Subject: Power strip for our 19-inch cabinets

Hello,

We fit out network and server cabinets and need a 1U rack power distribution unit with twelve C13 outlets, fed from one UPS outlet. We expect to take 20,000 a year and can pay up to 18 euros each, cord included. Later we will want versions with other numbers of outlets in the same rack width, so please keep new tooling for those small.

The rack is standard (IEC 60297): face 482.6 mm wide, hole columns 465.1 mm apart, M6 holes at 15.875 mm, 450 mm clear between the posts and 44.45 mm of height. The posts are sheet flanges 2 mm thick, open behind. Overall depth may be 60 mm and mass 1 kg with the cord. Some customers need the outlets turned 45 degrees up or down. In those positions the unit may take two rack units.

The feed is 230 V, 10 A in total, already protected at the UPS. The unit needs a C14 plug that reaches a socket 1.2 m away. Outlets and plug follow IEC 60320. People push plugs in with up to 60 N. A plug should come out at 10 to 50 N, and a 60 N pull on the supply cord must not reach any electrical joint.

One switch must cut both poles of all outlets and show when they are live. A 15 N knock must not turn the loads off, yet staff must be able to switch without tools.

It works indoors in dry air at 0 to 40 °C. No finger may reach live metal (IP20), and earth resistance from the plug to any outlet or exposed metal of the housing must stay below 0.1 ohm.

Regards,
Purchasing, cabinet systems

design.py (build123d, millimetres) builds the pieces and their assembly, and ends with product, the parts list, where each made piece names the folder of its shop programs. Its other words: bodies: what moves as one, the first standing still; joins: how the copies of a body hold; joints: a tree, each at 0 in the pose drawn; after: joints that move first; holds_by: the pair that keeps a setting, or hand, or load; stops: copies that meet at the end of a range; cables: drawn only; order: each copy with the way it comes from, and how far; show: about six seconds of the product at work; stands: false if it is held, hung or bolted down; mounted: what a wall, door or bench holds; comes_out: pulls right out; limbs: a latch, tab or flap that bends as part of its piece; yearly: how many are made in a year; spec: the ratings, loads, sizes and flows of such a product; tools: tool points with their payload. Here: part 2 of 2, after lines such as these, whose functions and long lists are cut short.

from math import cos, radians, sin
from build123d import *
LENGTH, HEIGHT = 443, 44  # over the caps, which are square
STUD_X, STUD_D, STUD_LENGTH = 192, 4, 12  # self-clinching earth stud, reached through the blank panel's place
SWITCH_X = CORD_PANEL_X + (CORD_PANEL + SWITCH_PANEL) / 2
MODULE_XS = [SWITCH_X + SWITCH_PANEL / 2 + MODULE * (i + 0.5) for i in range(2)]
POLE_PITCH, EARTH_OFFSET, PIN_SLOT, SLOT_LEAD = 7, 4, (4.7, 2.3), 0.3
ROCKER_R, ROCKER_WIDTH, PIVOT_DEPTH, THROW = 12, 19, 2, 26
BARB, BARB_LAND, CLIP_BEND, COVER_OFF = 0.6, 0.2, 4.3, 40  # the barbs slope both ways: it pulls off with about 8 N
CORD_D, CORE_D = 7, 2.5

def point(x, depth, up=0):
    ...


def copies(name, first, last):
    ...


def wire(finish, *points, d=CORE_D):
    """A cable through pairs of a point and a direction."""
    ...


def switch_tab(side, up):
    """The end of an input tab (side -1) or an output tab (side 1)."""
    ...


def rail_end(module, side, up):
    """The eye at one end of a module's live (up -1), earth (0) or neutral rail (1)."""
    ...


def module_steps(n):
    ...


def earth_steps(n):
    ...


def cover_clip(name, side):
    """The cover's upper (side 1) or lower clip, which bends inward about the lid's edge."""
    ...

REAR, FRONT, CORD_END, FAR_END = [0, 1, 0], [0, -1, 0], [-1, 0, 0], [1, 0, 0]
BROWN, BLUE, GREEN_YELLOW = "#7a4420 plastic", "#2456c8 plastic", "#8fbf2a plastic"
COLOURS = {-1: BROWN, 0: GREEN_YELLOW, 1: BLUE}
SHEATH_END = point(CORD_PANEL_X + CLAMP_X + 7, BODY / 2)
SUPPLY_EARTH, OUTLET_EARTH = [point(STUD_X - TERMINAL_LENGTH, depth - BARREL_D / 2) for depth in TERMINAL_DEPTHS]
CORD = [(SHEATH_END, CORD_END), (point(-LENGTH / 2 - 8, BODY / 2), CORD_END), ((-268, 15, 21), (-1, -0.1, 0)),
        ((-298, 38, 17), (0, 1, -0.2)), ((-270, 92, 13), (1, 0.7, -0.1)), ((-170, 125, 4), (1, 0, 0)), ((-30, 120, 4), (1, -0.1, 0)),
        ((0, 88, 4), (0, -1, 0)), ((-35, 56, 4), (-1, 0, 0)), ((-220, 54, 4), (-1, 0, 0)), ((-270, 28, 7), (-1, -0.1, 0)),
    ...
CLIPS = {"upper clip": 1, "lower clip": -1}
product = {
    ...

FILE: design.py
    "joins": [["Switch case-1", "Switch panel-1", "snap"], ["Earth stud-1", "Body-1", "press"], ["Buffer-1", "End cap-1", "glue"],
              *[[name, "Cord cap-1", "press"] for name in (*copies("Insert", 1, 2), "Cord cap sleeve-1")],
              *[[name, "End cap-1", "press"] for name in (*copies("Insert", 3, 4), "End cap sleeve-1")]],
    "limbs": [cover_clip(name, side) for name, side in CLIPS.items()],

    # The switch's own spring holds it past centre. A bracket is tilted by unscrewing and refitting it, so it has no joint
    "joints": [{"name": "cover", "type": "slide", "on": "frame", "moves": "cover", "at": point(SWITCH_X, 0), "axis": FRONT,
                "range": [0, COVER_OFF], "comes_out": True, "after": dict.fromkeys(CLIPS, CLIP_BEND), "holds_by": ["upper clip", "Switch panel-1"]},
               {"name": "switch", "type": "hinge", "on": "frame", "moves": "rocker", "at": point(SWITCH_X, PIVOT_DEPTH),
                "axis": [0, 0, 1], "range": [0, THROW], "after": {"cover": COVER_OFF}, "holds_by": ["Switch case-1", "Rocker-1"]}],
    "stops": [{"joint": "cover", "at": 0, "between": ["Switch cover-1", "Switch panel-1"]},
              *[{"joint": "switch", "at": at, "between": ["Rocker-1", "Switch case-1"]} for at in (0, THROW)]],
    # There is no fuse: the 10 A must be protected upstream. Ends are hooked through the eyes of tabs and rails and soldered, or crimped
    # in a ring terminal. The brackets need no earth wire: the ear screws join them to the body.
    "cables": [
        wire("black rubber", *CORD, d=CORD_D),
        # Live and neutral cores to the switch, and from the switch to the first module
        *[wire(COLOURS[up], (SHEATH_END, FAR_END), (point(SWITCH_X - 19, 29, 4 * up), (0.5, 1, 0)), (switch_tab(-1, up), FRONT)) for up in (-1, 1)],
        *[wire(COLOURS[up], (switch_tab(1, up), REAR), (point(SWITCH_X + 20, 34, 6 * up), FAR_END), (rail_end(0, -1, up), FRONT)) for up in (-1, 1)],
        # The earth core, left long, runs along the rear wall to the stud; a lead goes from there to the second module
        wire(GREEN_YELLOW, (SHEATH_END, FAR_END), (point(SWITCH_X - 20, 31), (0.3, 1, 0)), (point(SWITCH_X - 6, SUPPLY_EARTH[1]), FAR_END),
             (SUPPLY_EARTH, FAR_END)),
        wire(GREEN_YELLOW, (OUTLET_EARTH, CORD_END), (point(STUD_X - 28, 35, 6), CORD_END), (rail_end(1, 1, 0), FRONT)),
        # Links between the modules
        *[wire(COLOURS[up], (rail_end(0, 1, up), REAR), (point(sum(MODULE_XS) / 2, 34, up * POLE_PITCH), FAR_END),
               (rail_end(1, -1, up), FRONT)) for up in COLOURS],
    ],
    # The cord is threaded through its cap, and the row is wired outside the body and slides in as one. The earth nuts are tightened
    # through the open front, and the blank panel closes it. The plug, which comes moulded on its cord, is listed last
    "order": [
        {"put": ["Body-1"]},
        {"put": ["Earth stud-1"], "from": REAR, "travel": 15},
        {"group": "second module", "steps": module_steps(2)},
        {"group": "first module", "steps": module_steps(1)},
        {"group": "switch", "steps": [{"put": ["Switch panel-1"]}, {"put": ["Switch case-1", "Rocker-1"], "from": FRONT, "travel": 35}]},
        {"group": "anchor", "steps": [{"put": ["Cord panel-1"]}, {"put": ["Cord clamp-1"], "from": REAR, "travel": 10},
                                      {"put": copies("Clamp screw", 1, 2), "from": REAR, "travel": 25}]},
        {"group": "row", "steps": [{"put": ["@second module"]},
                                   *[{"put": [unit], "from": CORD_END, "travel": 10} for unit in ("@first module", "@switch", "@anchor")]]},
        {"put": ["@row"], "from": CORD_END, "travel": LENGTH},
        {"group": "cord end", "steps": [{"put": ["Cord cap-1"]}, {"put": [*copies("Insert", 1, 2), "Cord cap sleeve-1"], "from": CORD_END, "travel": 10},
                                        {"put": ["Grommet-1"], "from": CORD_END, "travel": 10}]},
        {"put": ["@cord end"], "from": CORD_END, "travel": 20},
        {"put": copies("Cord cap screw", 1, 3), "from": CORD_END, "travel": 20},
        {"put": ["Toothed washer-1"], "from": FRONT, "travel": 50},
        *earth_steps(1),
        *earth_steps(2),
        {"put": ["Blank panel-1"], "from": FAR_END, "travel": 50},
        {"group": "far end", "steps": [{"put": ["End cap-1"]}, {"put": [*copies("Insert", 3, 4), "End cap sleeve-1"], "from": FAR_END, "travel": 15},
                                       {"put": ["Buffer-1"], "from": CORD_END, "travel": 15}]},
        {"put": ["@far end"], "from": FAR_END, "travel": 15},
        {"put": copies("End cap screw", 1, 3), "from": FAR_END, "travel": 25},
        {"put": ["Bracket-1"], "from": CORD_END, "travel": 10},
        {"put": ["Cord ear screw-1"], "from": CORD_END, "travel": 25},
        {"put": copies("Bracket screw", 1, 2), "from": CORD_END, "travel": 25},
        {"put": ["Bracket-2"], "from": FAR_END, "travel": 10},
        {"put": ["End ear screw-1"], "from": FAR_END, "travel": 30},
        {"put": copies("Bracket screw", 3, 4), "from": FAR_END, "travel": 25},
        {"put": ["Switch cover-1"], "from": FRONT, "travel": 15},
        {"put": ["Plug-1", *copies("Plug pin", 1, 3)], "from": [0, 0, 1], "travel": 30},
    ],
    "show": [{"move": dict.fromkeys(CLIPS, CLIP_BEND), "seconds": 0.3}, {"move": {"cover": COVER_OFF}, "seconds": 1},
             {"move": {"switch": THROW}, "seconds": 0.7}, {"light": True, "seconds": 1.5}, {"move": {"cover": 0}, "seconds": 1},
             {"move": dict.fromkeys(CLIPS, 0), "seconds": 1.5}],
    "stands": False,  # in use it is bolted to the rack's posts
    "mounted": ["Bracket-1", "Bracket-2"],
    "spec": {
        "volts": 230, "watts": 2300, "ip": 20, "grams": 800,  # the watts are passed on; it loses about 2, and its cord 6
        # The outlets are sheet F, a C13 nose sunk in a well; the plug is sheet E, a C14 recess on a cord
        "mates": [["Bracket-1", "rack 19 1U"], ["Outlet module-1", "C13"], ["Plug-1", "C14"]],
        # The four M6 screws belong to the rack. The cord leaves behind its post, so the far ear leads and the cord's end follows
        "swap": {"pull": FRONT, "grip": "Bracket-2", "tools": True},
        "amps": {name: 10 for name in copies("Contact rail", 1, 6)},  # the earth rails only in a fault
        # A plug pushed in and pushed home, a plug pulled out, a pull on the cord, and a knock on the cover
        "loads": [{"on": "Contact carrier-1", "newtons": 60, "way": REAR}, {"on": "Outlet module-1", "newtons": 60, "way": REAR},
                  {"on": "Outlet module-2", "newtons": 50, "way": FRONT}, {"on": "Cord clamp-1", "newtons": 60, "way": CORD_END},
                  {"on": "Switch cover-1", "newtons": 15, "way": REAR}],
        "live": {f"Contact rail-{i}": 230 for i in (1, 3, 4, 6)},  # neutral counts as live
    },
}
